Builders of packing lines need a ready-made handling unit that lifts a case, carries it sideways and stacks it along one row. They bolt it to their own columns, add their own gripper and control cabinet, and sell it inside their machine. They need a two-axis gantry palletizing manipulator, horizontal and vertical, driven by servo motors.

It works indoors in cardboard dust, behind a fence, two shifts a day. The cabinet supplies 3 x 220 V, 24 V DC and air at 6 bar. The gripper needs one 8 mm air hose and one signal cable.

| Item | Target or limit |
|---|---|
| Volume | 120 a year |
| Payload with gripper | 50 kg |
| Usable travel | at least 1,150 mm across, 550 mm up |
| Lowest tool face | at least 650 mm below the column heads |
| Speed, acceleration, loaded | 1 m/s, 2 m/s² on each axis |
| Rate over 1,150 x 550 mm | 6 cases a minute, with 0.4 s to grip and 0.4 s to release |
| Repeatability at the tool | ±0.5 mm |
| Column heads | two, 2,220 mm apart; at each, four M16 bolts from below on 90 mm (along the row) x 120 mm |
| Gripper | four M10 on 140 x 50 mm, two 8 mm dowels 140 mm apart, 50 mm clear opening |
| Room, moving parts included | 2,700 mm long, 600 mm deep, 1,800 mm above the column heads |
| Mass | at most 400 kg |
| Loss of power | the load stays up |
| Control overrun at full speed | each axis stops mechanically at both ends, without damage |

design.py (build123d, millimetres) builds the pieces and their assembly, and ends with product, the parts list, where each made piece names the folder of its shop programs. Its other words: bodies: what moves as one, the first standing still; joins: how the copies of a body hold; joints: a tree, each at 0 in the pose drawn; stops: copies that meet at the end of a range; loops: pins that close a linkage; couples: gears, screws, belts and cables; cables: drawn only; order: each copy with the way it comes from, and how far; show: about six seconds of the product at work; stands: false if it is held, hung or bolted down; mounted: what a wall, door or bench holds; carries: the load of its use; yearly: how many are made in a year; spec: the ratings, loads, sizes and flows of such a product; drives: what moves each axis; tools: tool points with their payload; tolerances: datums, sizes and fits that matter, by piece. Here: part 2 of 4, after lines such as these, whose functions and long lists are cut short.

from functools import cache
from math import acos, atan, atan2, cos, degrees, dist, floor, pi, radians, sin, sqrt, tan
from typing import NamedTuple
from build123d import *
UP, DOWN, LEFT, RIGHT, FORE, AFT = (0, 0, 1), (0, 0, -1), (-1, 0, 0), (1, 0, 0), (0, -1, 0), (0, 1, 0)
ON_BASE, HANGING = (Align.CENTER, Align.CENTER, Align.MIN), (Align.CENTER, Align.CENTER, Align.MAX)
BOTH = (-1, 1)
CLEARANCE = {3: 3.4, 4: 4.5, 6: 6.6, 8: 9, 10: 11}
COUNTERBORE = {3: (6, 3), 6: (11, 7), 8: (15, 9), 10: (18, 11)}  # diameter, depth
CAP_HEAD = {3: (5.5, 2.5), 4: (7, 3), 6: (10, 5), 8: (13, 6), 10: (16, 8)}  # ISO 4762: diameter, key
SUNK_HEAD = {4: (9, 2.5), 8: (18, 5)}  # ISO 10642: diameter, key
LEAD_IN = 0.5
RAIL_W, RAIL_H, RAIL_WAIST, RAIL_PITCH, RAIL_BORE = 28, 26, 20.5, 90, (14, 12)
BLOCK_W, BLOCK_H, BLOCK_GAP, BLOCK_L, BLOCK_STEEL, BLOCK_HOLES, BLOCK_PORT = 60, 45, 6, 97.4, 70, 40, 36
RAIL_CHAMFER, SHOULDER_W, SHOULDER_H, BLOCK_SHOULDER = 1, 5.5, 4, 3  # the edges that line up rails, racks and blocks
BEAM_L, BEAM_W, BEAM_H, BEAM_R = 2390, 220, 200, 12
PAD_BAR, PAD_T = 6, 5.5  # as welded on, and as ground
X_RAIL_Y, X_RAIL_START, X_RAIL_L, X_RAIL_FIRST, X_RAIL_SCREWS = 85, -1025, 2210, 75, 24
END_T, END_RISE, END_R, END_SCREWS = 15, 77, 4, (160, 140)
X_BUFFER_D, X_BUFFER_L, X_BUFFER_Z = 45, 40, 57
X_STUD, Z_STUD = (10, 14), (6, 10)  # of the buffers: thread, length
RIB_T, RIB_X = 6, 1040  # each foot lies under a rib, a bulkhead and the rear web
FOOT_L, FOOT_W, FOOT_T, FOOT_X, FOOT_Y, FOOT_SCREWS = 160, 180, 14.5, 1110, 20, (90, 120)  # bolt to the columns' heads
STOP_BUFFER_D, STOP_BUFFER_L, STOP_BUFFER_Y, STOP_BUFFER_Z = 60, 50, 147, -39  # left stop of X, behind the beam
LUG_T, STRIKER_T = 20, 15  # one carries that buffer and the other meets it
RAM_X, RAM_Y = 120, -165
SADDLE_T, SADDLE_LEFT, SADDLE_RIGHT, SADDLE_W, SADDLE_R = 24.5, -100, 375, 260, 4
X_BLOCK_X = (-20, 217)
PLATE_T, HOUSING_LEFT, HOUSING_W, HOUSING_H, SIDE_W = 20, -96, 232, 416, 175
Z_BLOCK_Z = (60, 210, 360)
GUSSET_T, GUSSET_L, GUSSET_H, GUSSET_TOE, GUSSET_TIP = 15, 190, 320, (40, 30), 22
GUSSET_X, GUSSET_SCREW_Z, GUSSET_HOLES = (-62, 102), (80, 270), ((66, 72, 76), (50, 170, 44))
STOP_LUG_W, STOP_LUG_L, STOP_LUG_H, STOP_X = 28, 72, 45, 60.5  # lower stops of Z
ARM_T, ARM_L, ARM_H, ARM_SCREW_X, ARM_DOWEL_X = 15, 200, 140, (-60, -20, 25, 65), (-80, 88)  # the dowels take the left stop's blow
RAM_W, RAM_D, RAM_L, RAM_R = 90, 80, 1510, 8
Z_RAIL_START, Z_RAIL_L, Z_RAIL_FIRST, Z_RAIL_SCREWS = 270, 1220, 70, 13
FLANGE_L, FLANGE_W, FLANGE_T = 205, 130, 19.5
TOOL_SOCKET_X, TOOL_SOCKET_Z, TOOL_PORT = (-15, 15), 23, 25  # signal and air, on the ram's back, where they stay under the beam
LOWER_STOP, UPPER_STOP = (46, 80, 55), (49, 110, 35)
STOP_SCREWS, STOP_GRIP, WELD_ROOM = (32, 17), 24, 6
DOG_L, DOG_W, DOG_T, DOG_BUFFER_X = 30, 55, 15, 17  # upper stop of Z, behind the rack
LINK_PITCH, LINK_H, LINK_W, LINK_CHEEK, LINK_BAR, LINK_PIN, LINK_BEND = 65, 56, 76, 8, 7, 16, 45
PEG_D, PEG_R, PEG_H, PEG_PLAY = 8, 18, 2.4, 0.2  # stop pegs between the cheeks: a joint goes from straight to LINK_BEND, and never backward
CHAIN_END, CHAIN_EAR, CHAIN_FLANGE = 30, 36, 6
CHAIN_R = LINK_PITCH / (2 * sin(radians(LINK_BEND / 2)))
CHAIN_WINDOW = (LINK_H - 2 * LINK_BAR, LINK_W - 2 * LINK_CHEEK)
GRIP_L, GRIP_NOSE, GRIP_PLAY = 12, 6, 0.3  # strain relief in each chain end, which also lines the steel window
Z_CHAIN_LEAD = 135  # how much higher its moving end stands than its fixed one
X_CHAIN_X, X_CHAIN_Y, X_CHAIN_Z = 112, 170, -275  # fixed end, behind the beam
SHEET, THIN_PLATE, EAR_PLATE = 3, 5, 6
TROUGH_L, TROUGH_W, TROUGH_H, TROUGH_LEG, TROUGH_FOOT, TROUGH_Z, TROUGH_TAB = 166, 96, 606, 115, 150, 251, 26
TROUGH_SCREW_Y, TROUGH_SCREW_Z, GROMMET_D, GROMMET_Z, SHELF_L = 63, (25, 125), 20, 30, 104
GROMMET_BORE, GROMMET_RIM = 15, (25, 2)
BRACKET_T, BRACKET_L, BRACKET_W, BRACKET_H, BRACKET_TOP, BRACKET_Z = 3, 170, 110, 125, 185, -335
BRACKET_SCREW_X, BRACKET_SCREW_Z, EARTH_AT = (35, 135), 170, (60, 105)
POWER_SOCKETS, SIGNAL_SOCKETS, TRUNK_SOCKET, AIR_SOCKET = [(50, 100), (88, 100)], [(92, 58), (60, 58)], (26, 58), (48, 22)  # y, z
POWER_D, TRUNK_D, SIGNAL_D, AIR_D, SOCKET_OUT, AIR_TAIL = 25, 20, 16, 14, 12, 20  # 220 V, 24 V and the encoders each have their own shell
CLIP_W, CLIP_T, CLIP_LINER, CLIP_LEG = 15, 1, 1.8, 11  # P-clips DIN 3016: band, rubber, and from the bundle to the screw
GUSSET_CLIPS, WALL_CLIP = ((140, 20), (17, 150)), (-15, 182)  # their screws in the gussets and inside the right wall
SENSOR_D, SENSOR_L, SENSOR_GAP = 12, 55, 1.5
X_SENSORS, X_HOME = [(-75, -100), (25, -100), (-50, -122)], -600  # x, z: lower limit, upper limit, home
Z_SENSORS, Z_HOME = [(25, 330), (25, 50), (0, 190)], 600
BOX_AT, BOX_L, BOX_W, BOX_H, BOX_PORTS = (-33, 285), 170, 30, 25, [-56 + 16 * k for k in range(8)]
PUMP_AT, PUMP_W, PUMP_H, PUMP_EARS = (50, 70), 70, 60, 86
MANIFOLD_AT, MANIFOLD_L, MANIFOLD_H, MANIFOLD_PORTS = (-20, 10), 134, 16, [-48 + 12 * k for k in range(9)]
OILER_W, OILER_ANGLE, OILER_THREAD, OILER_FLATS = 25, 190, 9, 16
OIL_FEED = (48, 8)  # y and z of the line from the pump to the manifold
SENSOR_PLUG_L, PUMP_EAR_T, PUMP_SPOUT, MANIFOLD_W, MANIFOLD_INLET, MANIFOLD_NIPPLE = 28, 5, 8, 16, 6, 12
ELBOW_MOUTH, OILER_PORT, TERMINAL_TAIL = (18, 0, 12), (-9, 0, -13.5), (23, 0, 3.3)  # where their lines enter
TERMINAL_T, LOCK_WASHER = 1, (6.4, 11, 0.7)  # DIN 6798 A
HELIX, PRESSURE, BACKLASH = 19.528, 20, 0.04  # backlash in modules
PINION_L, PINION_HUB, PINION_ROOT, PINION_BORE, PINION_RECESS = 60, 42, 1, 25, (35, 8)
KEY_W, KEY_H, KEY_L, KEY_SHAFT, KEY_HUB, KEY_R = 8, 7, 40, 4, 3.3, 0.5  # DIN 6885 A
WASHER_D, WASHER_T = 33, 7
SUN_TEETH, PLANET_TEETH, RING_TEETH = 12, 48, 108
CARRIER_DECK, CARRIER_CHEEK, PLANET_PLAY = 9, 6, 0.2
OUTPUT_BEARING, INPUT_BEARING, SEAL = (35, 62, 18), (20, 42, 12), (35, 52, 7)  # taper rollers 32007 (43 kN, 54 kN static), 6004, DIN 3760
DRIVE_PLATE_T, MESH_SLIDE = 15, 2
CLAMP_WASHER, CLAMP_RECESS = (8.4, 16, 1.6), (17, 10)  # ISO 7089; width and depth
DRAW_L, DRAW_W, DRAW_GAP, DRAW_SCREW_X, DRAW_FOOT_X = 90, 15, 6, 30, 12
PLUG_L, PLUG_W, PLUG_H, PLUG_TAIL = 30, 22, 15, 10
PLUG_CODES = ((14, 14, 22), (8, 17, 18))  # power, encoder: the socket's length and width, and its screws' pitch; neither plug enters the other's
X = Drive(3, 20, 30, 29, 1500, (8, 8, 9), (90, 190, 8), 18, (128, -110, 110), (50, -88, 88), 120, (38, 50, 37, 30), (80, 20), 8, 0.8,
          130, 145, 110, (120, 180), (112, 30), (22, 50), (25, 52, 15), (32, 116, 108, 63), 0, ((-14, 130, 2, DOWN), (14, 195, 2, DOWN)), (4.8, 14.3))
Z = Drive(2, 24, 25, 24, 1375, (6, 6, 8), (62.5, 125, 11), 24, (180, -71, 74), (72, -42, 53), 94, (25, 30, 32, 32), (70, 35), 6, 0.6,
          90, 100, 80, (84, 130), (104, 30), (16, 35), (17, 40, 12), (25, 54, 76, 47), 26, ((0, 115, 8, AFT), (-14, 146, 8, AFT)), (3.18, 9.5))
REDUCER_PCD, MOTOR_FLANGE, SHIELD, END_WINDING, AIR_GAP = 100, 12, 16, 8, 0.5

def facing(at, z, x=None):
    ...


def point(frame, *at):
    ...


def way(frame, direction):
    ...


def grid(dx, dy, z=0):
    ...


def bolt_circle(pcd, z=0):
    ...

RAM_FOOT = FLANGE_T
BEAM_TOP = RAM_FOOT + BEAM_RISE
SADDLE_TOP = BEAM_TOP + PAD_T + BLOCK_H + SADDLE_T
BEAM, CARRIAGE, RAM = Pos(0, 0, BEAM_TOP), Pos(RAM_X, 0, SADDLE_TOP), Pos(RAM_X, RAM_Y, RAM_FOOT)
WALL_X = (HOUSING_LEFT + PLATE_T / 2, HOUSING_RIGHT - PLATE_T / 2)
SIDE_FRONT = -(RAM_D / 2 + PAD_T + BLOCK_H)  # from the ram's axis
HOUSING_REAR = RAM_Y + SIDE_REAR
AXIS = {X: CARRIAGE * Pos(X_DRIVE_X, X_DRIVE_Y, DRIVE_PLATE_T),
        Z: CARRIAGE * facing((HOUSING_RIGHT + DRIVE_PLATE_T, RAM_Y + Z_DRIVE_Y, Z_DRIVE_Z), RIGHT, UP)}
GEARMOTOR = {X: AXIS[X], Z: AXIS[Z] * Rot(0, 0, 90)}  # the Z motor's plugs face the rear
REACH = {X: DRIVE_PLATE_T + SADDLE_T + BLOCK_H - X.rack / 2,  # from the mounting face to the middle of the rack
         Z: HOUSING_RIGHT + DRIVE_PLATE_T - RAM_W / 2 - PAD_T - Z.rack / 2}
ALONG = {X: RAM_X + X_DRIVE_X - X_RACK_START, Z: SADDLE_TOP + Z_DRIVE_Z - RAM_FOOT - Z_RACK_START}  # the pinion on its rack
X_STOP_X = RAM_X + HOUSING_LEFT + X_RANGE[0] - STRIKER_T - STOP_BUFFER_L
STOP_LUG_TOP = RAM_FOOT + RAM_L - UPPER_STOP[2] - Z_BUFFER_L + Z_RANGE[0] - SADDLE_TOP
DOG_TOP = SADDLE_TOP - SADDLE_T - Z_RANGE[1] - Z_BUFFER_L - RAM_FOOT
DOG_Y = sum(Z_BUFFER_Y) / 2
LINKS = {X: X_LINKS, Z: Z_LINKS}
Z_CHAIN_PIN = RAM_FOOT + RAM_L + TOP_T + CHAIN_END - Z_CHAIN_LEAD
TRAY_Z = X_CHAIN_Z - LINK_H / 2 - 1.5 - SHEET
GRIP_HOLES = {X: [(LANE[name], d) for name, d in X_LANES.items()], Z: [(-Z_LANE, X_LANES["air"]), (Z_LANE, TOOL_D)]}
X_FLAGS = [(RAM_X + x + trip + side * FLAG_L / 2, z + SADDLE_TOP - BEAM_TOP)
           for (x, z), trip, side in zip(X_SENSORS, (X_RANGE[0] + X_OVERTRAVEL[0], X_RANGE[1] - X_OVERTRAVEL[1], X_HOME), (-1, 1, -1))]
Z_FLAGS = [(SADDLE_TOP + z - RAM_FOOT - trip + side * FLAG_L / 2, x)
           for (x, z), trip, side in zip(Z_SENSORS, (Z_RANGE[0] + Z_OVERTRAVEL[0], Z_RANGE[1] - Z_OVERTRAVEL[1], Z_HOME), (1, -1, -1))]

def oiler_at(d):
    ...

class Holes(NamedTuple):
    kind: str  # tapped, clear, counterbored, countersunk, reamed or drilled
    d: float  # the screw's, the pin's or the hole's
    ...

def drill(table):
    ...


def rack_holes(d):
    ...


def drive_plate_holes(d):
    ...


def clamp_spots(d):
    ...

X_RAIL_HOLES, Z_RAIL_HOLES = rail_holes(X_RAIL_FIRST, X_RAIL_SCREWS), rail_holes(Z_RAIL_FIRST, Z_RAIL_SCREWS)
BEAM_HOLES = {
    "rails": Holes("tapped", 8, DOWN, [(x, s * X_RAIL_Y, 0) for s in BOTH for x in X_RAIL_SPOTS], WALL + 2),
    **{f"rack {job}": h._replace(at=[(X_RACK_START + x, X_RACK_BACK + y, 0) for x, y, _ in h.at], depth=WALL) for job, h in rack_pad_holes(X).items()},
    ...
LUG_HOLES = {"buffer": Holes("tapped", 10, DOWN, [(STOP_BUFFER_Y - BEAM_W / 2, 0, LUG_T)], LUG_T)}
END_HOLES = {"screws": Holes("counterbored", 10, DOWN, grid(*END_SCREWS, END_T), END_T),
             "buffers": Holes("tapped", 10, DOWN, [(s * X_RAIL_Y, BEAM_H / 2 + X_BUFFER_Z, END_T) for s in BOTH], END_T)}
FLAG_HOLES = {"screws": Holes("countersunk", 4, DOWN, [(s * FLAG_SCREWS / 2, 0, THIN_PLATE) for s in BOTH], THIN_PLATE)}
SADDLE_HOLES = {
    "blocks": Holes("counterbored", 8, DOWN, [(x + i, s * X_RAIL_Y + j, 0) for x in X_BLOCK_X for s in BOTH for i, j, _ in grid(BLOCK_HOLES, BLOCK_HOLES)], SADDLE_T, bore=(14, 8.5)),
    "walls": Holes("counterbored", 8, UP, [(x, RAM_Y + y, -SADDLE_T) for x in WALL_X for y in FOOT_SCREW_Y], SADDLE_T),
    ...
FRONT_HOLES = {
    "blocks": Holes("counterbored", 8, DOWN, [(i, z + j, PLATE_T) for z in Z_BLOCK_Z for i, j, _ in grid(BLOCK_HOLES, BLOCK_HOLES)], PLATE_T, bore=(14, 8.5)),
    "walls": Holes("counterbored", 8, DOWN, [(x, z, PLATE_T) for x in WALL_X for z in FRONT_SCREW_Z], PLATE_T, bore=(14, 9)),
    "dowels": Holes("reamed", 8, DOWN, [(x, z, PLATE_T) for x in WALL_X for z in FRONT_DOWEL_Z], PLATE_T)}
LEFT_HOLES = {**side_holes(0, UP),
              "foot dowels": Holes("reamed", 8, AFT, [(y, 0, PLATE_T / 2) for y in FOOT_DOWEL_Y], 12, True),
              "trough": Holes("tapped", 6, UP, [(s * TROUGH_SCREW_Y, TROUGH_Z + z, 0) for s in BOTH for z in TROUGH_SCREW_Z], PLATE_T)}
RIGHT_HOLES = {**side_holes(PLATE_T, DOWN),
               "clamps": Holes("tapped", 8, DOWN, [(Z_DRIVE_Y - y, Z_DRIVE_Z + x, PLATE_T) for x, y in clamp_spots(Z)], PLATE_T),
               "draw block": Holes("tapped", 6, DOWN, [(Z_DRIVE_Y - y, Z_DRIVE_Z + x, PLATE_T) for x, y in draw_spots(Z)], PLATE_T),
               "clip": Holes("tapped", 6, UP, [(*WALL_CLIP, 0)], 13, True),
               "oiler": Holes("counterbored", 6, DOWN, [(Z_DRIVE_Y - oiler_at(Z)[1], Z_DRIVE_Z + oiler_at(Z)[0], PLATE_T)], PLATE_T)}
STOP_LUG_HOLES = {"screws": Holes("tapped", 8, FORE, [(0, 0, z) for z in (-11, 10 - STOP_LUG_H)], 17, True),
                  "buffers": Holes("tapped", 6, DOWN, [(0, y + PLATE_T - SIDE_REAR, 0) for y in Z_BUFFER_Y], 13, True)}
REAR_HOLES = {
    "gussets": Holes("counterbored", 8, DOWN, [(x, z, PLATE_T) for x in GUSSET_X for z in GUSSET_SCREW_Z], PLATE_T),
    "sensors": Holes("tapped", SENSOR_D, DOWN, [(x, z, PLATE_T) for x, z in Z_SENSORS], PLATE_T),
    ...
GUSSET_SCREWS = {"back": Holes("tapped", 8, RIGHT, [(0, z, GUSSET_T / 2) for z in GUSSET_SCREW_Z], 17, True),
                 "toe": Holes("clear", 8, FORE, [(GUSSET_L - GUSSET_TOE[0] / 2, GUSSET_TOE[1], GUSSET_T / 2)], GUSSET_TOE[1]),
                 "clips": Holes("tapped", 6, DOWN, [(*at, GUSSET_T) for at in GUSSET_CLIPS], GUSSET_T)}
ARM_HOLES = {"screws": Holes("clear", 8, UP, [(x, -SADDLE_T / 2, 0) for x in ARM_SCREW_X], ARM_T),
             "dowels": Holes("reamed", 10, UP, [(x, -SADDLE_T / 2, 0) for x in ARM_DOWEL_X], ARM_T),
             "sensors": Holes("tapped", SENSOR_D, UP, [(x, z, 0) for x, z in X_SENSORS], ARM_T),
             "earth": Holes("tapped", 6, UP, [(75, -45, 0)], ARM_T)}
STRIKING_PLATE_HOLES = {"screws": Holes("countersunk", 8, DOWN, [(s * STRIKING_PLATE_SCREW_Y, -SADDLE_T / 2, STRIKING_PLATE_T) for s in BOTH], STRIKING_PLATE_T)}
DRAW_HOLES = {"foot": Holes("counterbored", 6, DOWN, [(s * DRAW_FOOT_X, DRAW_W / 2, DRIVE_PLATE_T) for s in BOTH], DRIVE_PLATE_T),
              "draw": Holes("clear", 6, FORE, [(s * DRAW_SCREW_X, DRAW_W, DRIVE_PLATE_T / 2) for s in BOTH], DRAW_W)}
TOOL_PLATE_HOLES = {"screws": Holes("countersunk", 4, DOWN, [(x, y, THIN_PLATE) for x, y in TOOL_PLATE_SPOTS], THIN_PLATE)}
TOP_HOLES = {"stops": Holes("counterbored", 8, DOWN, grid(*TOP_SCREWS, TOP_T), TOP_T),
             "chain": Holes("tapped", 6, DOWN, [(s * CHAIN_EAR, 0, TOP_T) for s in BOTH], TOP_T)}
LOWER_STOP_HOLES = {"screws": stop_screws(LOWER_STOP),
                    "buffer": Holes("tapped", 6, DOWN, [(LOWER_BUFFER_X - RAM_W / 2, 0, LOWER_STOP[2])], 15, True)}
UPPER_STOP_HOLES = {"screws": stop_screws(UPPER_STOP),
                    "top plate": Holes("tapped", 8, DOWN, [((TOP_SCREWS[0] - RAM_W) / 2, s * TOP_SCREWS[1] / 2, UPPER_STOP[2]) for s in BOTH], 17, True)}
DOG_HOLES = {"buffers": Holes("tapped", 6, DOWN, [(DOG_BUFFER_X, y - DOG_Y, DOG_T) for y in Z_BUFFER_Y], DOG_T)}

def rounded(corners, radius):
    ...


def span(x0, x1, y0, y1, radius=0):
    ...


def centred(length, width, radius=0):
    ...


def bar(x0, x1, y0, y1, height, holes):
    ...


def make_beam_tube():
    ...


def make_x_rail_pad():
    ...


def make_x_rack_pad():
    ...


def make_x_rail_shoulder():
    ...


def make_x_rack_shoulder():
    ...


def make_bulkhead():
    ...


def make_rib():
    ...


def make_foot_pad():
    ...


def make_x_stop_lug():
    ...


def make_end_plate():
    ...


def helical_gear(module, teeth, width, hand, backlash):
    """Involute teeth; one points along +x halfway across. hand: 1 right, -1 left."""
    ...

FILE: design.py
def make_lower_stop_block():
    length, width, height = LOWER_STOP
    with BuildPart() as block:
        add(bar(0, length, -width / 2, width / 2, height, LOWER_STOP_HOLES))
        Box(2 * WELD_ROOM, width, 2 * WELD_ROOM, mode=Mode.SUBTRACT)  # clears the flange's weld
    return block.part


def make_upper_stop_block():
    return bar(0, UPPER_STOP[0], -UPPER_STOP[1] / 2, UPPER_STOP[1] / 2, UPPER_STOP[2], UPPER_STOP_HOLES)


# ---- Bought: guides and racks
def rail_section(play=0):
    w, n, h = RAIL_W / 2 + play, RAIL_WAIST / 2 + play, RAIL_H
    half = [(w - RAIL_CHAMFER, -play), (w, RAIL_CHAMFER), (w, h * 0.45), (n, h * 0.58), (n, h * 0.68), (w, h * 0.8), (w, h * 0.95 + play), (w - h * 0.05, h + play)]
    return Plane.YZ * rounded(half + [(-y, z) for y, z in half[::-1]], 0)


def rail(length, holes):
    with BuildPart() as piece:
        extrude(rail_section(), amount=length, dir=RIGHT)
        drill(holes)
    return piece.part


def return_tubes(diameter):
    with BuildSketch(Plane.YZ) as tubes:
        with Locations(*[(s * 23, 17) for s in BOTH]):
            Circle(diameter / 2)
    return tubes.sketch


@cache
def make_ball_block():
    with BuildPart() as block:
        with Locations((0, 0, BLOCK_H)):
            Box(BLOCK_STEEL, BLOCK_W, BLOCK_H - BLOCK_GAP, align=HANGING)
        chamfer(block.edges().filter_by(Axis.X).group_by(Axis.Z)[-1], 1)
        extrude(rail_section(0.15), amount=BLOCK_L, both=True, mode=Mode.SUBTRACT)
        extrude(return_tubes(8), amount=BLOCK_L, both=True, mode=Mode.SUBTRACT)
        drill({"load": Holes("tapped", 8, DOWN, grid(BLOCK_HOLES, BLOCK_HOLES, BLOCK_H), 10)})
    return block.part


@cache
def make_ball_return():
    """A block's two end caps with their wipers, and the tubes that lead the balls back."""
    with BuildPart() as caps:
        with Locations((0, 0, BLOCK_GAP)):
            Box(BLOCK_L, BLOCK_W - 2, BLOCK_H - BLOCK_GAP - 2, align=ON_BASE)
        Box(BLOCK_STEEL, BLOCK_W, 2 * BLOCK_H, mode=Mode.SUBTRACT)
        extrude(return_tubes(7.9), amount=BLOCK_STEEL / 2, both=True)
        extrude(rail_section(0.15), amount=BLOCK_L, both=True, mode=Mode.SUBTRACT)
        drill({"oil": Holes("tapped", 6, LEFT, [(BLOCK_L / 2, 0, BLOCK_PORT)], 8)})
    return caps.part


def rack(d):
    """Right-hand helical rack: back on y = 0, teeth toward -y, a gap at x = 0 halfway across."""
    pitch, lean = 2 * pi * d.radius / d.teeth, tan(radians(HELIX))
    slope = tan(radians(PRESSURE)) / cos(radians(HELIX))
    profile = [(k * pitch + side * (pitch / 4 + rise * slope) - lean * d.rack / 2, -d.pitch_line - rise)
               for k in range(-2, round(d.rack_length / pitch) + 3)
               for side, rise in ((-1, d.module), (-1, -1.25 * d.module), (1, -1.25 * d.module), (1, d.module))]
    with BuildPart() as piece:
        extrude(rounded(profile + [(profile[-1][0], 0), (profile[0][0], 0)], 0), amount=d.rack / cos(radians(HELIX)), dir=(lean, 0, 1))
        with Locations((d.rack_length / 2, 0, 0)):
            Box(d.rack_length, 4 * d.rack, 4 * d.rack, mode=Mode.INTERSECT)
        chamfer(piece.edges().filter_by(Axis.X).group_by(Axis.Y)[-1], RAIL_CHAMFER)
        drill(rack_holes(d))
    return piece.part


# ---- Bought: planetary reducers and servo motors
def turned(*profile):
    """A round piece from the corners (diameter, z) of its section."""
    with BuildPart() as piece:
        revolve(Plane.XZ * rounded([(diameter / 2, z) for diameter, z in profile], 0), Axis.Z)
    return piece.part


def ring(bore, outside, width, z=0):
    return turned((bore, z), (outside, z), (outside, z + width), (bore, z + width))


def chamfered_square(side, corner):
    with BuildSketch() as square:
        Rectangle(side, side)
        chamfer(square.vertices(), corner)
    return square.sketch


def bearing(size):
    bore, outside, width = size
    race = (outside - bore) / 4
    return turned((bore, 0), (bore + race, 0), (bore + race, 0.6), (outside - race, 0.6), (outside - race, 0), (outside, 0), (outside, width),
                  (outside - race, width), (outside - race, width - 0.6), (bore + race, width - 0.6), (bore + race, width), (bore, width))


@cache
def make_output_bearing():
    """Taper roller bearing, with its cup's back on z = 0."""
    bore, outside, width = OUTPUT_BEARING
    return turned((bore, 0), (bore + 6, 0), (bore + 6, 1), (outside - 9, 1), (outside - 9, 0), (outside, 0), (outside, width - 4),
                  (outside - 4, width - 4), (outside - 6, width - 1), (bore + 11, width), (bore, width))


def back_to_back(d):
    low, high = reducer_bearings(d)
    return [facing((0, 0, low + OUTPUT_BEARING[2]), DOWN), Pos(0, 0, high)]


def reducer_bearings(d):
    return SEAL[2] + 1 - d.nose[1], d.stack[0] - OUTPUT_BEARING[2]


def reducer_housing(d):
    (pilot, nose), top, (low, high), seat = d.nose, d.stack[0], reducer_bearings(d), OUTPUT_BEARING[1]
    with BuildPart() as housing:
        add(turned((SEAL[1], -nose), (pilot - 2, -nose), (pilot - 0.03, 1 - nose), (pilot - 0.03, 0), (d.reducer, 0), (d.reducer, top - 0.6), (d.reducer - 1.2, top),
                   (seat, top), (seat, high), (seat - 6, high), (seat - 6, low + OUTPUT_BEARING[2]), (seat, low + OUTPUT_BEARING[2]), (seat, low), (SEAL[1], low)))
        if d.reducer < REDUCER_PCD:
            with BuildSketch():
                add(chamfered_square(d.reducer + 2, 10))
                Circle(seat / 2 + 2, mode=Mode.SUBTRACT)
            extrude(amount=MOTOR_FLANGE + 2)
        drill({"plate": Holes("tapped", d.bolt, UP, bolt_circle(REDUCER_PCD), 14)})
    return housing.part


def ring_gear(d):
    return ring(RING_TEETH * d.gear + 0.3, d.reducer + 1, d.stack[1], d.stack[0])


def clamp_screw_at(d):
    """The screw across the slit of the sun's hub: y, z."""
    return d.shaft[0] / 2 + 7, d.height - 18


def motor_adapter(d):
    low, top, room = d.stack[0] + d.stack[1], d.height, d.shaft[0] + 40
    with BuildPart() as adapter:
        add(turned((0, low), (d.reducer - 1.2, low), (d.reducer, low + 0.6), (d.reducer, top - d.stack[3]), (0, top - d.stack[3])))
        extrude(Plane.XY.offset(top) * chamfered_square(d.frame, d.frame / 12), amount=d.stack[3], dir=DOWN)
        add(turned((0, low), (INPUT_BEARING[1], low), (INPUT_BEARING[1], low + INPUT_BEARING[2]), (room, low + INPUT_BEARING[2]), (room, top - 6),
                   (d.motor_pilot, top - 6), (d.motor_pilot, top - LEAD_IN), (d.motor_pilot + 2 * LEAD_IN, top), (0, top)), mode=Mode.SUBTRACT)
        drill({"motor": Holes("tapped", d.bolt, DOWN, bolt_circle(d.motor_pcd, top), 17)})
        with Locations(facing((0, *clamp_screw_at(d)), LEFT)):
            Cylinder(6, d.frame, align=ON_BASE, mode=Mode.SUBTRACT)
    return adapter.part


def pinion_end(d):
    return -REACH[d] - d.face / 2


def shaft_end(d):
    return pinion_end(d) + PINION_RECESS[1] + 2


def planet_spots(d):
    orbit = (SUN_TEETH + PLANET_TEETH) * d.gear / 2
    return [(orbit * cos(2 * pi * k / 3), orbit * sin(2 * pi * k / 3)) for k in range(3)]


def planet_room(d):
    return d.stack[1] - CARRIER_DECK - CARRIER_CHEEK


def key_place(d):
    return facing((PINION_BORE / 2 - KEY_SHAFT, 0, shaft_end(d) + 4 + KEY_L / 2), RIGHT, UP)


def output_shaft(d):
    """Keyed shaft and planet carrier in one; the planets run between its two cheeks."""
    end, step, deck, disc = shaft_end(d), pinion_end(d) + PINION_L, d.stack[0] + CARRIER_DECK, RING_TEETH * d.gear - 5
    seat, journal = PINION_BORE - 0.02, OUTPUT_BEARING[0] - 0.04
    with BuildPart() as shaft:
        add(turned((0, end), (seat - 2, end), (seat, end + 1), (seat, step), (journal, step), (journal, d.stack[0]), (journal + 6, d.stack[0]),
                   (journal + 6, d.stack[0] + 1), (disc, d.stack[0] + 1), (disc, deck), (0, deck)))
        with Locations(*[(x, y, deck) for x, y in planet_spots(d)]):
            Cylinder(7.5 * d.gear - 0.03, planet_room(d), align=ON_BASE)
        add(ring(SUN_TEETH * d.gear + 4, disc, CARRIER_CHEEK - 1, deck + planet_room(d)))
        with BuildSketch(Plane(key_place(d))):
            SlotOverall(KEY_L, KEY_W)
        extrude(amount=KEY_H, mode=Mode.SUBTRACT)
        drill({"end": Holes("tapped", 8, UP, [(0, 0, end)], 19)})
    return shaft.part


def planet(d):
    return ring(15 * d.gear, PLANET_TEETH * d.gear - 0.2, planet_room(d) - 2 * PLANET_PLAY, d.stack[0] + CARRIER_DECK + PLANET_PLAY)


def sun(d):
    """Sun gear with the slit hub that clamps the motor's shaft."""
    tip, low, shaft, (y, z) = d.stack[0] + CARRIER_DECK + 1, d.stack[0] + d.stack[1], d.shaft[0], clamp_screw_at(d)
    gear, journal, bottom = SUN_TEETH * d.gear - 0.2, INPUT_BEARING[0] - 0.04, d.height - d.shaft[1] - 1
    with BuildPart() as hub:
        add(turned((0, tip), (gear, tip), (gear, low), (journal, low), (journal, low + INPUT_BEARING[2]), (shaft + 5, low + INPUT_BEARING[2]),
                   (shaft + 5, z - 9), (shaft + 30, z - 9), (shaft + 30, z + 9), (shaft + 1, z + 9), (shaft, z + 8.5), (shaft, bottom), (0, bottom)))
        with Locations((0, shaft, z)):
            Box(1.5, 2 * shaft, 30, mode=Mode.SUBTRACT)
        with Locations(facing((0, y, z), LEFT)):
            Cylinder(3, 30, align=HANGING, mode=Mode.SUBTRACT)
            Cylinder(CLEARANCE[6] / 2, 30, align=ON_BASE, mode=Mode.SUBTRACT)
        with Locations(facing((-8, y, z), LEFT)):
            Cylinder(COUNTERBORE[6][0] / 2, 30, align=ON_BASE, mode=Mode.SUBTRACT)
    return hub.part


def motor_section(d):
    """A square with a rebate at each corner for the flange screws."""
    inner = d.motor_pcd / (2 * sqrt(2)) - CAP_HEAD[d.bolt][0] / 2 - 1.5
    with BuildSketch() as section:
        Rectangle(d.body[0], d.body[0])
        with Locations(*grid(2 * inner + 40, 2 * inner + 40)):
            RectangleRounded(40, 40, 6, mode=Mode.SUBTRACT)
    return section.sketch


def plug_place(d, which):
    y, z, height, leaves = d.plugs[which]
    return facing((-d.body[0] / 2 - height, y, z), LEFT, leaves)


def add_socket(d, which, depth):
    """A boss with a keyed cavity and two tapped holes."""
    length, width, screws = PLUG_CODES[which]
    with Locations(plug_place(d, which)):
        Box(PLUG_L, PLUG_W, depth, align=HANGING)
        Box(length, width, 4, align=HANGING, mode=Mode.SUBTRACT)
        with Locations((length / 2, 0, 0)):
            Box(2, 3, 4, align=HANGING, mode=Mode.SUBTRACT)
        with GridLocations(screws, 1, 2, 1):
            Hole(1.5, 6)


def motor_housing(d):
    width, length = d.body
    with BuildPart() as housing:
        extrude(motor_section(d), amount=length, dir=UP)
        with BuildSketch(Plane.XY.offset(MOTOR_FLANGE + 10)):  # cooling grooves
            with PolarLocations(width / 2, 4):
                with GridLocations(1, width / 9, 1, 5):
                    Rectangle(3, 3)
        extrude(amount=length - MOTOR_FLANGE - SHIELD - 14, mode=Mode.SUBTRACT)
        with BuildSketch(Plane.XY.offset(length - SHIELD)):  # seam of the rear shield
            Rectangle(d.frame, d.frame)
            Rectangle(width - 1.6, width - 1.6, mode=Mode.SUBTRACT)
        extrude(amount=1, mode=Mode.SUBTRACT)
        extrude(chamfered_square(d.frame, d.frame / 12), amount=MOTOR_FLANGE, dir=UP)
        Cylinder(d.motor_pilot / 2 - 0.02, 4, align=HANGING)
        add_socket(d, 0, d.plugs[0][2] + 5)
        bore, seat = d.iron[2], d.bearing[1]
        add(turned((0, -4), (d.bearing[0] + 1, -4), (d.bearing[0] + 1, SHIELD - d.bearing[2]), (seat, SHIELD - d.bearing[2]), (seat, SHIELD), (bore, SHIELD), (bore, length - SHIELD),
                   (seat, length - SHIELD), (seat, length - SHIELD + d.bearing[2]), (seat - 8, length - SHIELD + d.bearing[2]), (seat - 8, length), (0, length)), mode=Mode.SUBTRACT)
        drill({"flange": Holes("clear", d.bolt, DOWN, bolt_circle(d.motor_pcd, MOTOR_FLANGE), MOTOR_FLANGE)})
    return housing.part


def encoder_cap(d):
    (diameter, length), base = d.cap, d.body[1]
    with BuildPart() as cap:
        with BuildSketch(Plane.XY.offset(base)):
            add(motor_section(d))
            Circle(diameter / 2, mode=Mode.INTERSECT)
        extrude(amount=length)
        chamfer(cap.faces().sort_by(Axis.Z)[-1].edges(), 2)
        add_socket(d, 1, d.plugs[1][2] + 12)
        with Locations((0, 0, base)):
            Cylinder(d.body[0] / 2 - 12, length - 3, align=ON_BASE, mode=Mode.SUBTRACT)
            Box(2 * d.frame, 2 * d.frame, length, align=HANGING, mode=Mode.SUBTRACT)
    return cap.part


def stator(d):
    low, stack, outside, bore = d.iron
    high = low + stack
    return turned((bore + 4, low - END_WINDING), (outside - 6, low - END_WINDING), (outside - 6, low), (outside, low), (outside, high), (outside - 6, high),
                  (outside - 6, high + END_WINDING), (bore + 4, high + END_WINDING), (bore + 4, high), (bore, high), (bore, low), (bore + 4, low))


def rotor(d):
    (shaft, stub), (low, stack, _, bore), length = d.shaft, d.iron, d.body[1]
    journal, drum, high = d.bearing[0] - 0.04, bore - 2 * AIR_GAP, low + stack
    return turned((0, -stub), (shaft - 2, -stub), (shaft, 1 - stub), (shaft, -4), (journal, -4), (journal, SHIELD), (journal + 5, SHIELD), (journal + 5, low), (drum, low), (drum, high),
                  (journal + 5, high), (journal + 5, length - SHIELD), (journal, length - SHIELD), (journal, length - 1), (9, length - 1), (9, length + 16), (0, length + 16))


def encoder(d):
    base = d.body[1]
    return turned((9.2, base), (56, base), (56, base + 4), (48, base + 4), (48, base + 22), (0, base + 22), (0, base + 17), (9.2, base + 17))


def brake(d):
    return ring(d.bearing[0] + 5.2, d.iron[2] - 2, d.brake, d.body[1] - SHIELD - d.brake)


def plug_screws(which):
    return Holes("counterbored", 3, DOWN, [(s * PLUG_CODES[which][2] / 2, 0, PLUG_H) for s in BOTH], PLUG_H, bore=(6, 4))


@cache
def motor_plug(which):
    length, width, _ = PLUG_CODES[which]
    with BuildPart() as plug:
        extrude(centred(PLUG_L, PLUG_W, 3), amount=PLUG_H, dir=UP)
        chamfer(plug.faces().sort_by(Axis.Z)[-1].edges(), 1)
        Box(length - 0.2, width - 0.2, 3.8, align=HANGING)
        with Locations((length / 2, 0, 0)):
            Box(1.6, 2.8, 3.8, align=HANGING)
        with Locations(facing((PLUG_L / 2, 0, PLUG_H / 2), RIGHT)):
            Cylinder(6.5, PLUG_TAIL, align=ON_BASE)
        drill({"screws": plug_screws(which)})
    return plug.part


def oiler_drop(d):
    """From the plate that carries a felt pinion to the felt."""
    return REACH[d] - DRIVE_PLATE_T - (SADDLE_T if d == X else PLATE_T) - OILER_W / 2


def oiler_axle(d):
    """Held by one screw from outside; with the drive lifted off, axle and felt slide across and come out by the reducer's opening."""
    felt = -oiler_drop(d)
    with BuildPart() as axle:
        add(turned((0, 0), (18, 0), (18, felt + 0.2), (12, felt + 0.2), (12, felt - OILER_W - 0.2), (18, felt - OILER_W - 0.2),
                   (18, felt - OILER_W - 3), (0, felt - OILER_W - 3)))
        with Locations(*[(0, s * (OILER_FLATS / 2 + 2), 0) for s in BOTH]):  # for a spanner
            Box(18, 4, OILER_THREAD, align=HANGING, mode=Mode.SUBTRACT)
        drill({"screw": Holes("tapped", 6, DOWN, [(0, 0, 0)], OILER_THREAD)})
        with Locations(facing(OILER_PORT, LEFT)):  # takes the 4 mm oil line
            Hole(2.1, 8)
    return axle.part


def felt_pinion(d):
    with BuildPart() as felt:
        add(helical_gear(d.module, d.felt, OILER_W, 1, 0.15))
        Hole(6.1)
    return felt.part


# ---- Bought: cable chain. A link runs along x from its eyes to its pins, and bends toward -z
@cache
def peg_tracks():
    with BuildSketch() as tracks:
        for start in (90, 270):
            with BuildLine(mode=Mode.PRIVATE) as track:
                CenterArc((0, 0), PEG_R, start, LINK_BEND)
            SlotArc(track.edge(), PEG_D + 2 * PEG_PLAY)
    return tracks.sketch


def chain_piece(x0, x1, eye, pin):
    half, lap = LINK_W / 2, LINK_CHEEK / 2
    with BuildPart() as piece:
        with BuildSketch(Plane.XZ):
            add(span(x0, x1, -LINK_H / 2, LINK_H / 2))
            with Locations(*[(x, 0) for x, joint in ((x0, eye), (x1, pin)) if joint]):
                Circle(LINK_H / 2)
        extrude(amount=half, both=True)
        with BuildSketch(Plane.YZ):
            Rectangle(*CHAIN_WINDOW[::-1])
        extrude(amount=2 * LINK_PITCH, both=True, mode=Mode.SUBTRACT)
        for x, joint, near, far in ((x0, eye, 0, half - lap + 0.1), (x1, pin, half - lap - 0.1, half)):
            if joint:  # room for the next link
                with BuildSketch(*[Plane.XZ.offset(s * (near + far) / 2) for s in BOTH]):
                    with Locations((x, 0)):
                        Circle(LINK_H / 2 + 0.4)
                        Rectangle(38, LINK_H)
                extrude(amount=(far - near) / 2, both=True, mode=Mode.SUBTRACT)
                with Locations((x, 0, 0)):
                    Box(42, CHAIN_WINDOW[1], LINK_H, mode=Mode.SUBTRACT)
                    Box(LINK_H, CHAIN_WINDOW[1], CHAIN_WINDOW[0], mode=Mode.SUBTRACT)
        if eye:
            with Locations(facing((x0, 0, 0), AFT)):
                Hole(LINK_PIN / 2 + 0.15)
            with BuildSketch(Plane.XZ):  # the pegs' pockets
                with Locations((x0, 0)):
                    add(peg_tracks())
            extrude(amount=half - lap + PEG_H + 0.1, both=True, mode=Mode.SUBTRACT)
        else:
            add_chain_flange(x0, RIGHT)
        if pin:
            with Locations(*[facing((x1, s * (half - lap - 0.1), 0), (0, s, 0)) for s in BOTH]):
                Cylinder(LINK_PIN / 2, lap - 0.5, align=ON_BASE)
            with Locations(*[facing((x1, s * (half - lap - 0.1), z * PEG_R), (0, s, 0)) for s in BOTH for z in BOTH]):
                Cylinder(PEG_D / 2, PEG_H, align=ON_BASE)
        else:
            add_chain_flange(x1, LEFT)
    return piece.part


def add_chain_flange(x, inward):
    with Locations(*[facing((x, 0, s * CHAIN_EAR), inward, (0, 0, s)) for s in BOTH]):
        Cylinder(9, CHAIN_FLANGE, align=ON_BASE)
        with Locations((-5, 0, 0)):
            Box(10, 18, CHAIN_FLANGE, align=ON_BASE)
        Hole(CLEARANCE[6] / 2, CHAIN_FLANGE)


@cache
def make_chain_link():
    return chain_piece(0, LINK_PITCH, True, True)


@cache
def make_chain_fixed_end():
    return chain_piece(-CHAIN_END, 0, False, True)


@cache
def make_chain_moving_end():
    return chain_piece(0, CHAIN_END, True, False)


def cable_grip(d):
    """A split rubber insert that grips each cable; its nose points along -x, through the plate's window."""
    height, width = CHAIN_WINDOW
    with BuildPart() as grip:
        extrude(Plane.YZ * centred(width, height), amount=GRIP_L, dir=RIGHT)
        extrude(Plane.YZ * centred(width - 2 * GRIP_PLAY, height - 2 * GRIP_PLAY, 5), amount=GRIP_NOSE, dir=LEFT)
        for y, diameter in GRIP_HOLES[d]:
            with Locations(facing((GRIP_L, y, 0), RIGHT)):
                Hole(diameter / 2)
    return grip.part


@cache
def chain_pins(d, lead):
    """The pins (x, z) of a chain that leaves the origin along +x, turns through 180 degrees, and ends at x = lead."""
    def on_path(s, bend):
        turn = min(max(s - bend, 0) / CHAIN_R, pi)
        return min(s, bend) + CHAIN_R * sin(turn) - max(s - bend - pi * CHAIN_R, 0), CHAIN_R * (cos(turn) - 1)

    bend = LINKS[d] * LINK_PITCH / 2
    for _ in range(12):
        s, pins = 0, [(0, 0)]
        for _ in range(LINKS[d]):
            for _ in range(8):
                s += LINK_PITCH - dist(pins[-1], on_path(s, bend))
            pins.append(on_path(s, bend))
        bend += (lead - pins[-1][0]) / 2
    return pins


def chain_turns(d, lead):
    """How far each link has turned from the fixed end."""
    pins = chain_pins(d, lead)
    return [degrees(atan2(abs(a[1] - b[1]), b[0] - a[0])) for a, b in zip(pins, pins[1:])]


def chain_bends(d, lead):
    turns = chain_turns(d, lead)
    return [b - a for a, b in zip([0] + turns, turns)]


# ---- Bought: small parts
@cache
def buffer_stud(diameter, thread, length):
    return turned((0, -length), (thread - 1.5, -length), (thread, 1 - length), (thread, 0), (diameter, 0), (diameter, 2), (0, 2))


@cache
def buffer_body(diameter, length):
    return turned((0, 2), (diameter, 2), (diameter, length - 2), (diameter - 4, length), (0, length))


def hexagon(flats):
    with BuildSketch() as section:
        RegularPolygon(flats / 2, 6, major_radius=False)
    return section.sketch


def add_key_socket(top, flats, depth):
    extrude(Plane.XY.offset(top) * hexagon(flats), amount=depth, dir=DOWN, mode=Mode.SUBTRACT)


@cache
def screw(name):
    standard, size = name.split(" M")
    d, length = map(int, size.split("x"))
    shank = [(0, -length), (d - 1, -length), (d, 0.5 - length)]
    with BuildPart() as piece:
        if standard == "ISO4762":
            head, key = CAP_HEAD[d]
            add(turned(*shank, (d, 0), (head, 0), (head, 0.9 * d), (head - 0.2 * d, d), (0, d)))
            add_key_socket(d, key, 0.55 * d)
        elif standard == "ISO10642":
            head, key = SUNK_HEAD[d]
            add(turned(*shank, (d, 0.04 + (d - head) / 2), (head - 0.08, 0), (0, 0)))
            add_key_socket(0, key, 0.44 * d)
        else:
            add(turned(*shank, (d, 0), (1.75 * d, 0), (1.75 * d, 0.08 * d), (1.5 * d, 0.3 * d), (0.8 * d, 0.55 * d), (0, 0.55 * d)))
            add_key_socket(0.55 * d, d / 2 + 1, 0.33 * d)
    return piece.part


@cache
def nut(thread, flats, height):
    with BuildPart() as piece:
        extrude(hexagon(flats), amount=height, dir=UP)
        Hole(thread / 2)
    return piece.part


@cache
def dowel(d, length):
    return turned((0, 0), (0.8 * d, 0), (d, 0.1 * d), (d, length - 0.1 * d), (0.8 * d, length), (0, length))


@cache
def make_key():
    with BuildPart() as key:
        with BuildSketch():
            SlotOverall(KEY_L, KEY_W)
        extrude(amount=KEY_H)
        chamfer(key.faces().filter_by(Plane.XY).edges(), 0.3)
    return key.part

@cache
def make_sensor():
    return turned((0, 0), (SENSOR_D - 1, 0), (SENSOR_D, 0.5), (SENSOR_D, SENSOR_L - 6), (9, SENSOR_L - 6), (7, SENSOR_L), (0, SENSOR_L))


def make_distributor():
    with BuildPart() as box:
        extrude(centred(BOX_W, BOX_L, 4), amount=BOX_H, dir=UP)
        chamfer(box.faces().sort_by(Axis.Z)[-1].edges(), 1.5)
        drill({"ports": Holes("tapped", 8, DOWN, [(0, y, BOX_H) for y in BOX_PORTS], 8),
               "screws": Holes("clear", 4, DOWN, [(0, s * (BOX_L / 2 - 8), BOX_H) for s in BOTH], BOX_H)})
    return box.part


@cache
def make_sensor_plug():
    return turned((0, -6), (8, -6), (8, 0), (10, 0), (10, 9), (8.5, 10), (8.5, 20), (6, SENSOR_PLUG_L), (0, SENSOR_PLUG_L))


@cache
def panel_socket(d):
    """A cable socket with a collar before the panel, a thread through it, and a keyway in its mouth."""
    with BuildPart() as socket:
        add(turned((0, -2 * d), (0.6 * d, -2 * d), (d - 2, -1.6 * d), (d - 2, -14), (d, -13), (d, 0), (d + 4, 0), (d + 4, 3), (d - 1, 3), (d - 1, SOCKET_OUT), (d - 4, SOCKET_OUT), (d - 4, 4), (0, 4)))
        with Locations((d / 2 - 2, 0, SOCKET_OUT)):
            Box(1.6, 2, 7, align=HANGING, mode=Mode.SUBTRACT)
    return socket.part


@cache
def make_air_union():
    return turned((6, -AIR_TAIL), (AIR_D - 2, -AIR_TAIL), (AIR_D - 2, -14), (AIR_D, -13), (AIR_D, 0), (AIR_D + 4, 0), (AIR_D + 4, 5), (AIR_D, 5), (AIR_D, SOCKET_OUT), (8.1, SOCKET_OUT), (8.1, 0), (6, 0))


@cache
def make_ring_terminal():
    with BuildPart() as terminal:
        with BuildSketch():
            Circle(6)
            add(span(0, 12, -3, 3))
            Circle(3.2, mode=Mode.SUBTRACT)
        extrude(amount=TERMINAL_T)
        with Locations(facing(TERMINAL_TAIL, LEFT)):
            Cylinder(3.2, 13, align=ON_BASE)
    return terminal.part


def make_grommet():
    rim, lip = GROMMET_RIM
    with BuildPart() as grommet:
        with Locations((0, 0, 0), (0, 0, -SHEET - lip)):
            Cylinder(rim / 2, lip, align=ON_BASE)
        fillet(grommet.edges().filter_by(GeomType.CIRCLE), 0.4 * lip)
        Cylinder(GROMMET_D / 2, SHEET, align=HANGING)
        Cylinder(GROMMET_BORE / 2, 2 * (SHEET + lip), mode=Mode.SUBTRACT)
    return grommet.part


def clip_loop(bundle):
    """A P-clip's screw stands on its origin, and its loop lies toward +x: x and z of the loop's axis."""
    return bundle / 2 + CLIP_LEG, bundle / 2 + CLIP_LINER + CLIP_T


@cache
def clip_band(bundle):
    x, radius = clip_loop(bundle)
    with BuildPart() as band:
        with BuildSketch(Plane.XZ):
            add(span(-CLIP_W / 2, x, 0, 2 * CLIP_T))
            with Locations((x, radius)):
                Circle(radius)
                Circle(radius - CLIP_T, mode=Mode.SUBTRACT)
        extrude(amount=CLIP_W / 2, both=True)
        drill({"screw": Holes("clear", 6, DOWN, [(0, 0, 2 * CLIP_T)], 2 * CLIP_T)})
    return band.part


@cache
def clip_liner(bundle):
    with BuildPart() as liner:
        with BuildSketch(Plane.XZ):
            with Locations(clip_loop(bundle)):
                Circle(bundle / 2 + CLIP_LINER)
                Circle(bundle / 2, mode=Mode.SUBTRACT)
        extrude(amount=CLIP_W / 2, both=True)
    return liner.part


@cache
def make_oil_elbow():
    with BuildPart() as elbow:
        add(turned((0, -5), (5, -5), (6, -4.5), (6, 0), (10, 0), (10, 16), (8, 17), (0, 17)))
        with Locations(facing(ELBOW_MOUTH, RIGHT)):
            Cylinder(4.5, ELBOW_MOUTH[0], align=HANGING)
            Hole(2.1, 12)
    return elbow.part


def make_oil_pump():
    with BuildPart() as pump:
        extrude(centred(PUMP_W, PUMP_W, 8), amount=PUMP_H, dir=UP)
        extrude(centred(20, PUMP_EARS + 16, 6), amount=PUMP_EAR_T, dir=UP)
        with Locations(facing((-PUMP_W / 2, OIL_FEED[0] - PUMP_AT[1], OIL_FEED[1]), LEFT)):
            Cylinder(5, PUMP_SPOUT, align=ON_BASE)
        drill({"screws": Holes("clear", 6, DOWN, [(0, s * PUMP_EARS / 2, PUMP_EAR_T) for s in BOTH], PUMP_EAR_T)})
    return pump.part


def make_oil_tank():
    top = PUMP_H + 110
    return turned((62, PUMP_H), (66, PUMP_H), (66, top - 6), (54, top), (30, top), (30, top + 10), (0, top + 10), (0, top - 2), (52, top - 2), (62, top - 7))


def make_oil_manifold():
    with BuildPart() as manifold:
        Box(MANIFOLD_W, MANIFOLD_L, MANIFOLD_H, align=ON_BASE)
        with Locations(*[(0, y, MANIFOLD_H) for y in MANIFOLD_PORTS]):
            Cylinder(4.5, MANIFOLD_NIPPLE, align=ON_BASE)
        with Locations(facing((MANIFOLD_W / 2, OIL_FEED[0] - MANIFOLD_AT[1], OIL_FEED[1]), RIGHT)):
            Cylinder(4.5, MANIFOLD_INLET, align=ON_BASE)
        drill({"outlets": Holes("drilled", 4.2, DOWN, [(0, y, MANIFOLD_H + MANIFOLD_NIPPLE) for y in MANIFOLD_PORTS], 10),
               "screws": Holes("clear", 4, DOWN, [(0, s * (MANIFOLD_L / 2 - 6), MANIFOLD_H) for s in BOTH], MANIFOLD_H)})
    return manifold.part


# ---- Where the pieces stand
ENDS = [BEAM * facing((s * BEAM_L / 2, 0, -BEAM_H / 2), (s, 0, 0), (0, s, 0)) for s in BOTH]
X_RAILS = [BEAM * Pos(X_RAIL_START, s * X_RAIL_Y, PAD_T) for s in BOTH]
Z_SEAT = RAM * facing((0, -RAM_D / 2, 0), FORE, UP)
Z_RAIL = Z_SEAT * Pos(Z_RAIL_START, 0, PAD_T)
RACK = {d: AXIS[d] * Pos(-ALONG[d], d.radius + d.pitch_line, -REACH[d] - d.rack / 2) for d in (X, Z)}
BESIDE_RAIL, BEHIND_RACK = Pos(0, RAIL_W / 2, PAD_BAR - PAD_T), Pos(0, 0, PAD_BAR - PAD_T)
X_LUG = BEAM * facing((X_STOP_X - LUG_T, BEAM_W / 2, STOP_BUFFER_Z), RIGHT, AFT)
FLAGS = [BEAM * facing((x, BEAM_W / 2, z), AFT, RIGHT) for x, z in X_FLAGS] + [RAM * facing((x, RAM_D / 2, z), AFT, UP) for z, x in Z_FLAGS]
TRAY, BRACKET = BEAM * Pos(0, BEAM_W / 2, TRAY_Z), BEAM * Pos(X_CHAIN_X, BEAM_W / 2, BRACKET_Z)
FRONT = CARRIAGE * facing((0, RAM_Y + SIDE_FRONT, 0), FORE, RIGHT)
LEFT_WALL, RIGHT_WALL = (CARRIAGE * facing((x - PLATE_T / 2, RAM_Y, 0), RIGHT, AFT) for x in WALL_X)
REAR = CARRIAGE * facing((0, HOUSING_REAR, 0), FORE, RIGHT)
GUSSETS = [CARRIAGE * facing((x - GUSSET_T / 2, HOUSING_REAR, 0), RIGHT, AFT) for x in GUSSET_X]
ARM = CARRIAGE * facing((0, SADDLE_W / 2 + ARM_T, 0), FORE, RIGHT)
STRIKER = CARRIAGE * facing((HOUSING_LEFT - STRIKER_T, STOP_BUFFER_Y, BEAM_TOP + STOP_BUFFER_Z - SADDLE_TOP), RIGHT, AFT)
STRIKING_PLATE = CARRIAGE * facing((SADDLE_RIGHT, 0, 0), RIGHT, AFT)
TROUGH = CARRIAGE * Pos(HOUSING_LEFT - TROUGH_L, RAM_Y, TROUGH_Z)
PUMP, MANIFOLD = CARRIAGE * Pos(*PUMP_AT), CARRIAGE * Pos(*MANIFOLD_AT)
DISTRIBUTOR = CARRIAGE * facing((BOX_AT[0], HOUSING_REAR, BOX_AT[1]), AFT, LEFT)
# Each block's oil port, at its +x end, faces the next block
BLOCKS = ([CARRIAGE * Pos(x, s * X_RAIL_Y, -SADDLE_T - BLOCK_H) * Rot(0, 0, turn) for x, turn in zip(X_BLOCK_X, (0, 180)) for s in BOTH]
          + [Z_SEAT * Pos(SADDLE_TOP + z - RAM_FOOT, 0, PAD_T) * Rot(0, 0, turn) for z, turn in zip(Z_BLOCK_Z, (0, 180, 180))])
ELBOWS = [facing(point(at, BLOCK_L / 2, 0, BLOCK_PORT), way(at, RIGHT), toward) for at, toward in zip(BLOCKS, (AFT, FORE, AFT, FORE, RIGHT, RIGHT, RIGHT))]
DRIVE_PLATE = {d: AXIS[d] * Pos(0, 0, -DRIVE_PLATE_T) for d in (X, Z)}
DRAW_BLOCK = {d: DRIVE_PLATE[d] * Pos(0, d.plate[2] + DRAW_GAP, 0) for d in (X, Z)}
MOTOR = {d: GEARMOTOR[d] * Pos(0, 0, d.height) for d in (X, Z)}
PHASE = {d: 90 + degrees(ALONG[d] / d.radius) % (360 / d.teeth) for d in (X, Z)}  # a tooth stands in a gap of the rack
OUTPUT = {d: AXIS[d] * Rot(0, 0, PHASE[d]) for d in (X, Z)}
WASHER = {d: OUTPUT[d] * facing((0, 0, pinion_end(d) + PINION_RECESS[1]), DOWN) for d in (X, Z)}
OILER = {d: AXIS[d] * Pos(*oiler_at(d), OILER_W / 2 + oiler_drop(d) - REACH[d]) for d in (X, Z)}
FELT = {d: AXIS[d] * Pos(*oiler_at(d), -REACH[d] - OILER_W / 2) * Rot(0, 0, OILER_ANGLE + 180 + (180 - (PHASE[d] - OILER_ANGLE) * d.teeth) / d.felt) for d in (X, Z)}
POWER_PLUG, ENCODER_PLUG = ({d: MOTOR[d] * plug_place(d, which) for d in (X, Z)} for which in (0, 1))
FLANGE, TOP = RAM * Pos(0, 0, -FLANGE_T), RAM * Pos(0, 0, RAM_L)
TOOL_PLATE = RAM * facing((0, RAM_D / 2, TOOL_SOCKET_Z), AFT, LEFT)
LOWER_STOPS, UPPER_STOPS = ([RAM * Rot(0, 0, turn) * Pos(RAM_W / 2, 0, z) for turn in (180, 0)] for z in (0, RAM_L - UPPER_STOP[2]))
DOG = RAM * Pos(RAM_W / 2, DOG_Y, DOG_TOP - DOG_T)
STOP_LUGS = [CARRIAGE * Pos(s * STOP_X, HOUSING_REAR - PLATE_T, STOP_LUG_TOP) for s in BOTH]
# The buffers on the left end plate and on the tool flange lie beyond the X rack and the Z rail that are fitted, and meet nothing
X_BUFFERS = [end * facing((x, y, 0), DOWN) for end in ENDS for x, y, _ in END_HOLES["buffers"].at]
STOP_BUFFER = X_LUG * LUG_HOLES["buffer"].mouths[0]
Z_BUFFERS = [at * mouth for places, holes in ((LOWER_STOPS, LOWER_STOP_HOLES["buffer"]), ([DOG], DOG_HOLES["buffers"]), (STOP_LUGS, STOP_LUG_HOLES["buffers"]))
             for at in places for mouth in holes.mouths]
SENSORS = ([CARRIAGE * facing((x, BEAM_W / 2 + THIN_PLATE + SENSOR_GAP, z), AFT) for x, z in X_SENSORS]
           + [CARRIAGE * facing((x, RAM_Y + RAM_D / 2 + THIN_PLATE + SENSOR_GAP, z), AFT) for x, z in Z_SENSORS])
SENSOR_NUTS = [at * facing((x, z, 0), DOWN) for at, spots in ((ARM, X_SENSORS), (REAR, Z_SENSORS)) for x, z in spots]
POWER_INLETS, SIGNAL_INLETS, (TRUNK_INLET, AIR_INLET) = ([BRACKET * facing((BRACKET_L, y, z), RIGHT) for y, z in spots]
                                                         for spots in (POWER_SOCKETS, SIGNAL_SOCKETS, [TRUNK_SOCKET, AIR_SOCKET]))
TOOL_SOCKET, TOOL_AIR = (TOOL_PLATE * Pos(x, 0, THIN_PLATE) for x in TOOL_SOCKET_X)
EARTHS = [BRACKET * facing((EARTH_AT[0], BRACKET_T, EARTH_AT[1]), AFT, DOWN), ARM * facing(ARM_HOLES["earth"].at[0], DOWN, FORE)]
TERMINALS = [at * Pos(0, 0, LOCK_WASHER[2]) for at in EARTHS]  # the washer under each bites through to the steel
CLAMPS = [AXIS[d] * Pos(x, y, -CLAMP_RECESS[1]) for d in (X, Z) for x, y in clamp_spots(d)]
# P-clips: one for the four motor cables, one more for the Z motor's two, one for trunk, air and the X sensors' leads, and one for the Z blocks' oil lines
MOTOR_CLIP, Z_CLIP = (GUSSETS[1] * facing((*at, GUSSET_T), UP, loop) for at, loop in zip(GUSSET_CLIPS, (AFT, RIGHT)))
TRUNK_CLIP, OIL_CLIP = GUSSETS[0] * facing((*GUSSET_CLIPS[0], 0), DOWN, AFT), RIGHT_WALL * facing((*WALL_CLIP, 0), DOWN, FORE)
# Chains: origin on the fixed end's pin
CHAIN = {X: BEAM * Pos(X_CHAIN_X - CHAIN_END, X_CHAIN_Y, X_CHAIN_Z) * Rot(0, 180, 0), Z: Pos(RAM_X - 2 * CHAIN_R, RAM_Y, Z_CHAIN_PIN) * Rot(0, -90, 0)}
LEAD, PULL = {X: 0, Z: Z_CHAIN_LEAD}, {X: -1, Z: 1}
LINK = {d: [CHAIN[d] * Pos(x, 0, z) * Rot(0, turn, 0) for (x, z), turn in zip(chain_pins(d, LEAD[d]), chain_turns(d, LEAD[d]))] for d in (X, Z)}
MOVING_END = {d: CHAIN[d] * Pos(LEAD[d], 0, -2 * CHAIN_R) * Rot(0, 180, 0) for d in (X, Z)}
GRIPS = {d: [at * Pos(-CHAIN_END, 0, 0) for at in (CHAIN[d], MOVING_END[d] * Rot(0, 180, 0))] for d in (X, Z)}


def seats(places, holes):
    """Where the heads of the screws in these holes bear."""
    sunk = holes.counterbore[1] if holes.kind == "counterbored" else 0
    return [at * mouth * Pos(0, 0, -sunk) for at in places for mouth in holes.mouths]


def ears(at, x, outward):
    return [at * facing((x, 0, s * CHAIN_EAR), outward) for s in BOTH]


SCREWS = {  # job: screw, seats. All go in with medium thread locker, but for the earth, draw and clip screws
    "X rails": ("ISO4762 M8x25", seats(X_RAILS, X_RAIL_HOLES["screws"])),
    "X rack": ("ISO4762 M8x30", seats([RACK[X]], rack_holes(X)["screws"])),
    "X flags": ("ISO10642 M4x10", seats(FLAGS[:3], FLAG_HOLES["screws"])),
    "left end": ("ISO4762 M10x16", seats(ENDS[:1], END_HOLES["screws"])),
    "right end": ("ISO4762 M10x16", seats(ENDS[1:], END_HOLES["screws"])),
    "tray": ("ISO7380 M6x10", [at * Pos(0, 0, SHEET) for at in seats([BEAM], BEAM_HOLES["tray"])]),
    "bracket": ("ISO7380 M6x10", [at * Pos(0, 0, BRACKET_T) for at in seats([BEAM], BEAM_HOLES["bracket"])]),
    "X chain fixed": ("ISO4762 M6x16", ears(CHAIN[X], CHAIN_FLANGE - CHAIN_END, RIGHT)),
    "beam earth": ("ISO4762 M6x12", [TERMINALS[0] * Pos(0, 0, TERMINAL_T)]),
    "X blocks": ("ISO4762 M8x25", seats([CARRIAGE], SADDLE_HOLES["blocks"])),
    "X oiler": ("ISO4762 M6x25", seats([CARRIAGE], SADDLE_HOLES["oiler"])),
    "Z oiler": ("ISO4762 M6x20", seats([RIGHT_WALL], RIGHT_HOLES["oiler"])),
    "wall feet": ("ISO4762 M8x30", seats([CARRIAGE], SADDLE_HOLES["walls"])),
    "left wall": ("ISO4762 M8x25", seats([LEFT_WALL], LEFT_HOLES["rear"])),
    "right wall": ("ISO4762 M8x25", seats([RIGHT_WALL], RIGHT_HOLES["rear"])),
    "gusset backs": ("ISO4762 M8x25", seats([REAR], REAR_HOLES["gussets"])),
    "gusset toes": ("ISO4762 M8x45", seats(GUSSETS, GUSSET_SCREWS["toe"])),
    "stop lugs": ("ISO4762 M8x25", seats([REAR], REAR_HOLES["lugs"])),
    "front plate": ("ISO4762 M8x25", seats([FRONT], FRONT_HOLES["walls"])),
    "Z blocks": ("ISO4762 M8x20", seats([FRONT], FRONT_HOLES["blocks"])),
    "arm": ("ISO4762 M8x30", seats([ARM], ARM_HOLES["screws"])),
    "striking plate": ("ISO10642 M8x25", seats([STRIKING_PLATE], STRIKING_PLATE_HOLES["screws"])),
    "arm earth": ("ISO4762 M6x12", [TERMINALS[1] * Pos(0, 0, TERMINAL_T)]),
    "X chain moving": ("ISO4762 M6x12", ears(MOVING_END[X], CHAIN_END - CHAIN_FLANGE, LEFT)),
    "trough": ("ISO4762 M6x12", [at * Pos(0, 0, SHEET) for at in seats([LEFT_WALL], LEFT_HOLES["trough"])]),
    "Z chain fixed": ("ISO4762 M6x12", ears(CHAIN[Z], CHAIN_FLANGE - CHAIN_END, RIGHT)),
    "distributor": ("ISO4762 M4x35", [at * Pos(0, 0, BOX_H) for at in seats([REAR], REAR_HOLES["box"])]),
    "pump": ("ISO4762 M6x16", [at * Pos(0, 0, PUMP_EAR_T) for at in seats([CARRIAGE], SADDLE_HOLES["pump"])]),
    "manifold": ("ISO4762 M4x25", [at * Pos(0, 0, MANIFOLD_H) for at in seats([CARRIAGE], SADDLE_HOLES["manifold"])]),
    "Z rail": ("ISO4762 M8x25", seats([Z_RAIL], Z_RAIL_HOLES["screws"])),
    "Z rack": ("ISO4762 M6x30", seats([RACK[Z]], rack_holes(Z)["screws"])),
    "Z flags": ("ISO10642 M4x10", seats(FLAGS[3:], FLAG_HOLES["screws"])),
    **{f"{side} {level} stop": ("ISO4762 M6x30", seats([at], holes["screws"]))
       for level, places, holes in (("lower", LOWER_STOPS, LOWER_STOP_HOLES), ("upper", UPPER_STOPS, UPPER_STOP_HOLES)) for side, at in zip(("left", "right"), places)},
    "top plate": ("ISO4762 M8x20", seats([TOP], TOP_HOLES["stops"])),
    "tool plate": ("ISO10642 M4x10", seats([TOOL_PLATE], TOOL_PLATE_HOLES["screws"])),
    "Z chain moving": ("ISO4762 M6x16", ears(MOVING_END[Z], CHAIN_END - CHAIN_FLANGE, LEFT)),
    **{f"{job} clips": ("ISO4762 M6x12", [at * Pos(0, 0, 2 * CLIP_T) for at in places])
       for job, places in (("motor", (MOTOR_CLIP, Z_CLIP)), ("trunk", [TRUNK_CLIP]), ("oil", [OIL_CLIP]))},
}
NAME = {X: "X", Z: "Z"}
for d, n in NAME.items():
    SCREWS |= {
        f"{n} reducer": (f"ISO4762 M{d.bolt}x{16 if d == X else 20}", seats([DRIVE_PLATE[d]], drive_plate_holes(d)["reducer"])),
        f"{n} clamps": ("ISO4762 M8x20", [AXIS[d] * Pos(x, y, CLAMP_WASHER[2] - CLAMP_RECESS[1]) for x, y in clamp_spots(d)]),
        f"{n} draw block": ("ISO4762 M6x20", seats([DRAW_BLOCK[d]], DRAW_HOLES["foot"])),
        f"{n} draw": ("ISO4762 M6x35", seats([DRAW_BLOCK[d]], DRAW_HOLES["draw"])),
        f"{n} motor": (f"ISO4762 M{d.bolt}x25", [MOTOR[d] * Pos(at) for at in bolt_circle(d.motor_pcd, MOTOR_FLANGE)]),
        f"{n} plugs": ("ISO4762 M3x16", seats([POWER_PLUG[d]], plug_screws(0)) + seats([ENCODER_PLUG[d]], plug_screws(1))),
        f"{n} hub": ("ISO4762 M6x20", [GEARMOTOR[d] * facing((-8, *clamp_screw_at(d)), LEFT)]),
        f"{n} pinion": ("ISO10642 M8x25", [WASHER[d] * Pos(0, 0, WASHER_T)])}


def screws(size):
    return [at * screw(size) for kind, places in SCREWS.values() if kind == size for at in places]


if __name__ == "__main__":
    assembly = Compound(children=[
        BEAM * make_beam_tube(),  # Beam tube-1
        *[BEAM * Pos(0, s * X_RAIL_Y, 0) * make_x_rail_pad() for s in BOTH],  # X rail pad
        RACK[X] * Pos(0, 0, -PAD_T) * make_x_rack_pad(),  # X rack pad-1
        *[at * BESIDE_RAIL * make_x_rail_shoulder() for at in X_RAILS],  # X rail shoulder
        RACK[X] * BEHIND_RACK * make_x_rack_shoulder(),  # X rack shoulder-1
        *[at * Pos(0, 0, -END_T) * make_bulkhead() for at in ENDS],  # Bulkhead
        *[at * Pos(0, 0, RIB_X - BEAM_L / 2) * make_rib() for at in ENDS],  # Rib
        *[BEAM * facing((s * FOOT_X, FOOT_Y, -BEAM_H), DOWN, RIGHT) * make_foot_pad() for s in BOTH],  # Foot pad
        X_LUG * make_x_stop_lug(),  # X stop lug-1
        *[at * make_end_plate() for at in ENDS],  # End plate
        *[at * buffer_stud(X_BUFFER_D, *X_STUD) for at in X_BUFFERS],  # X buffer stud
        *[at * buffer_body(X_BUFFER_D, X_BUFFER_L) for at in X_BUFFERS],  # X buffer
        STOP_BUFFER * buffer_stud(STOP_BUFFER_D, *X_STUD),  # X stop buffer stud-1
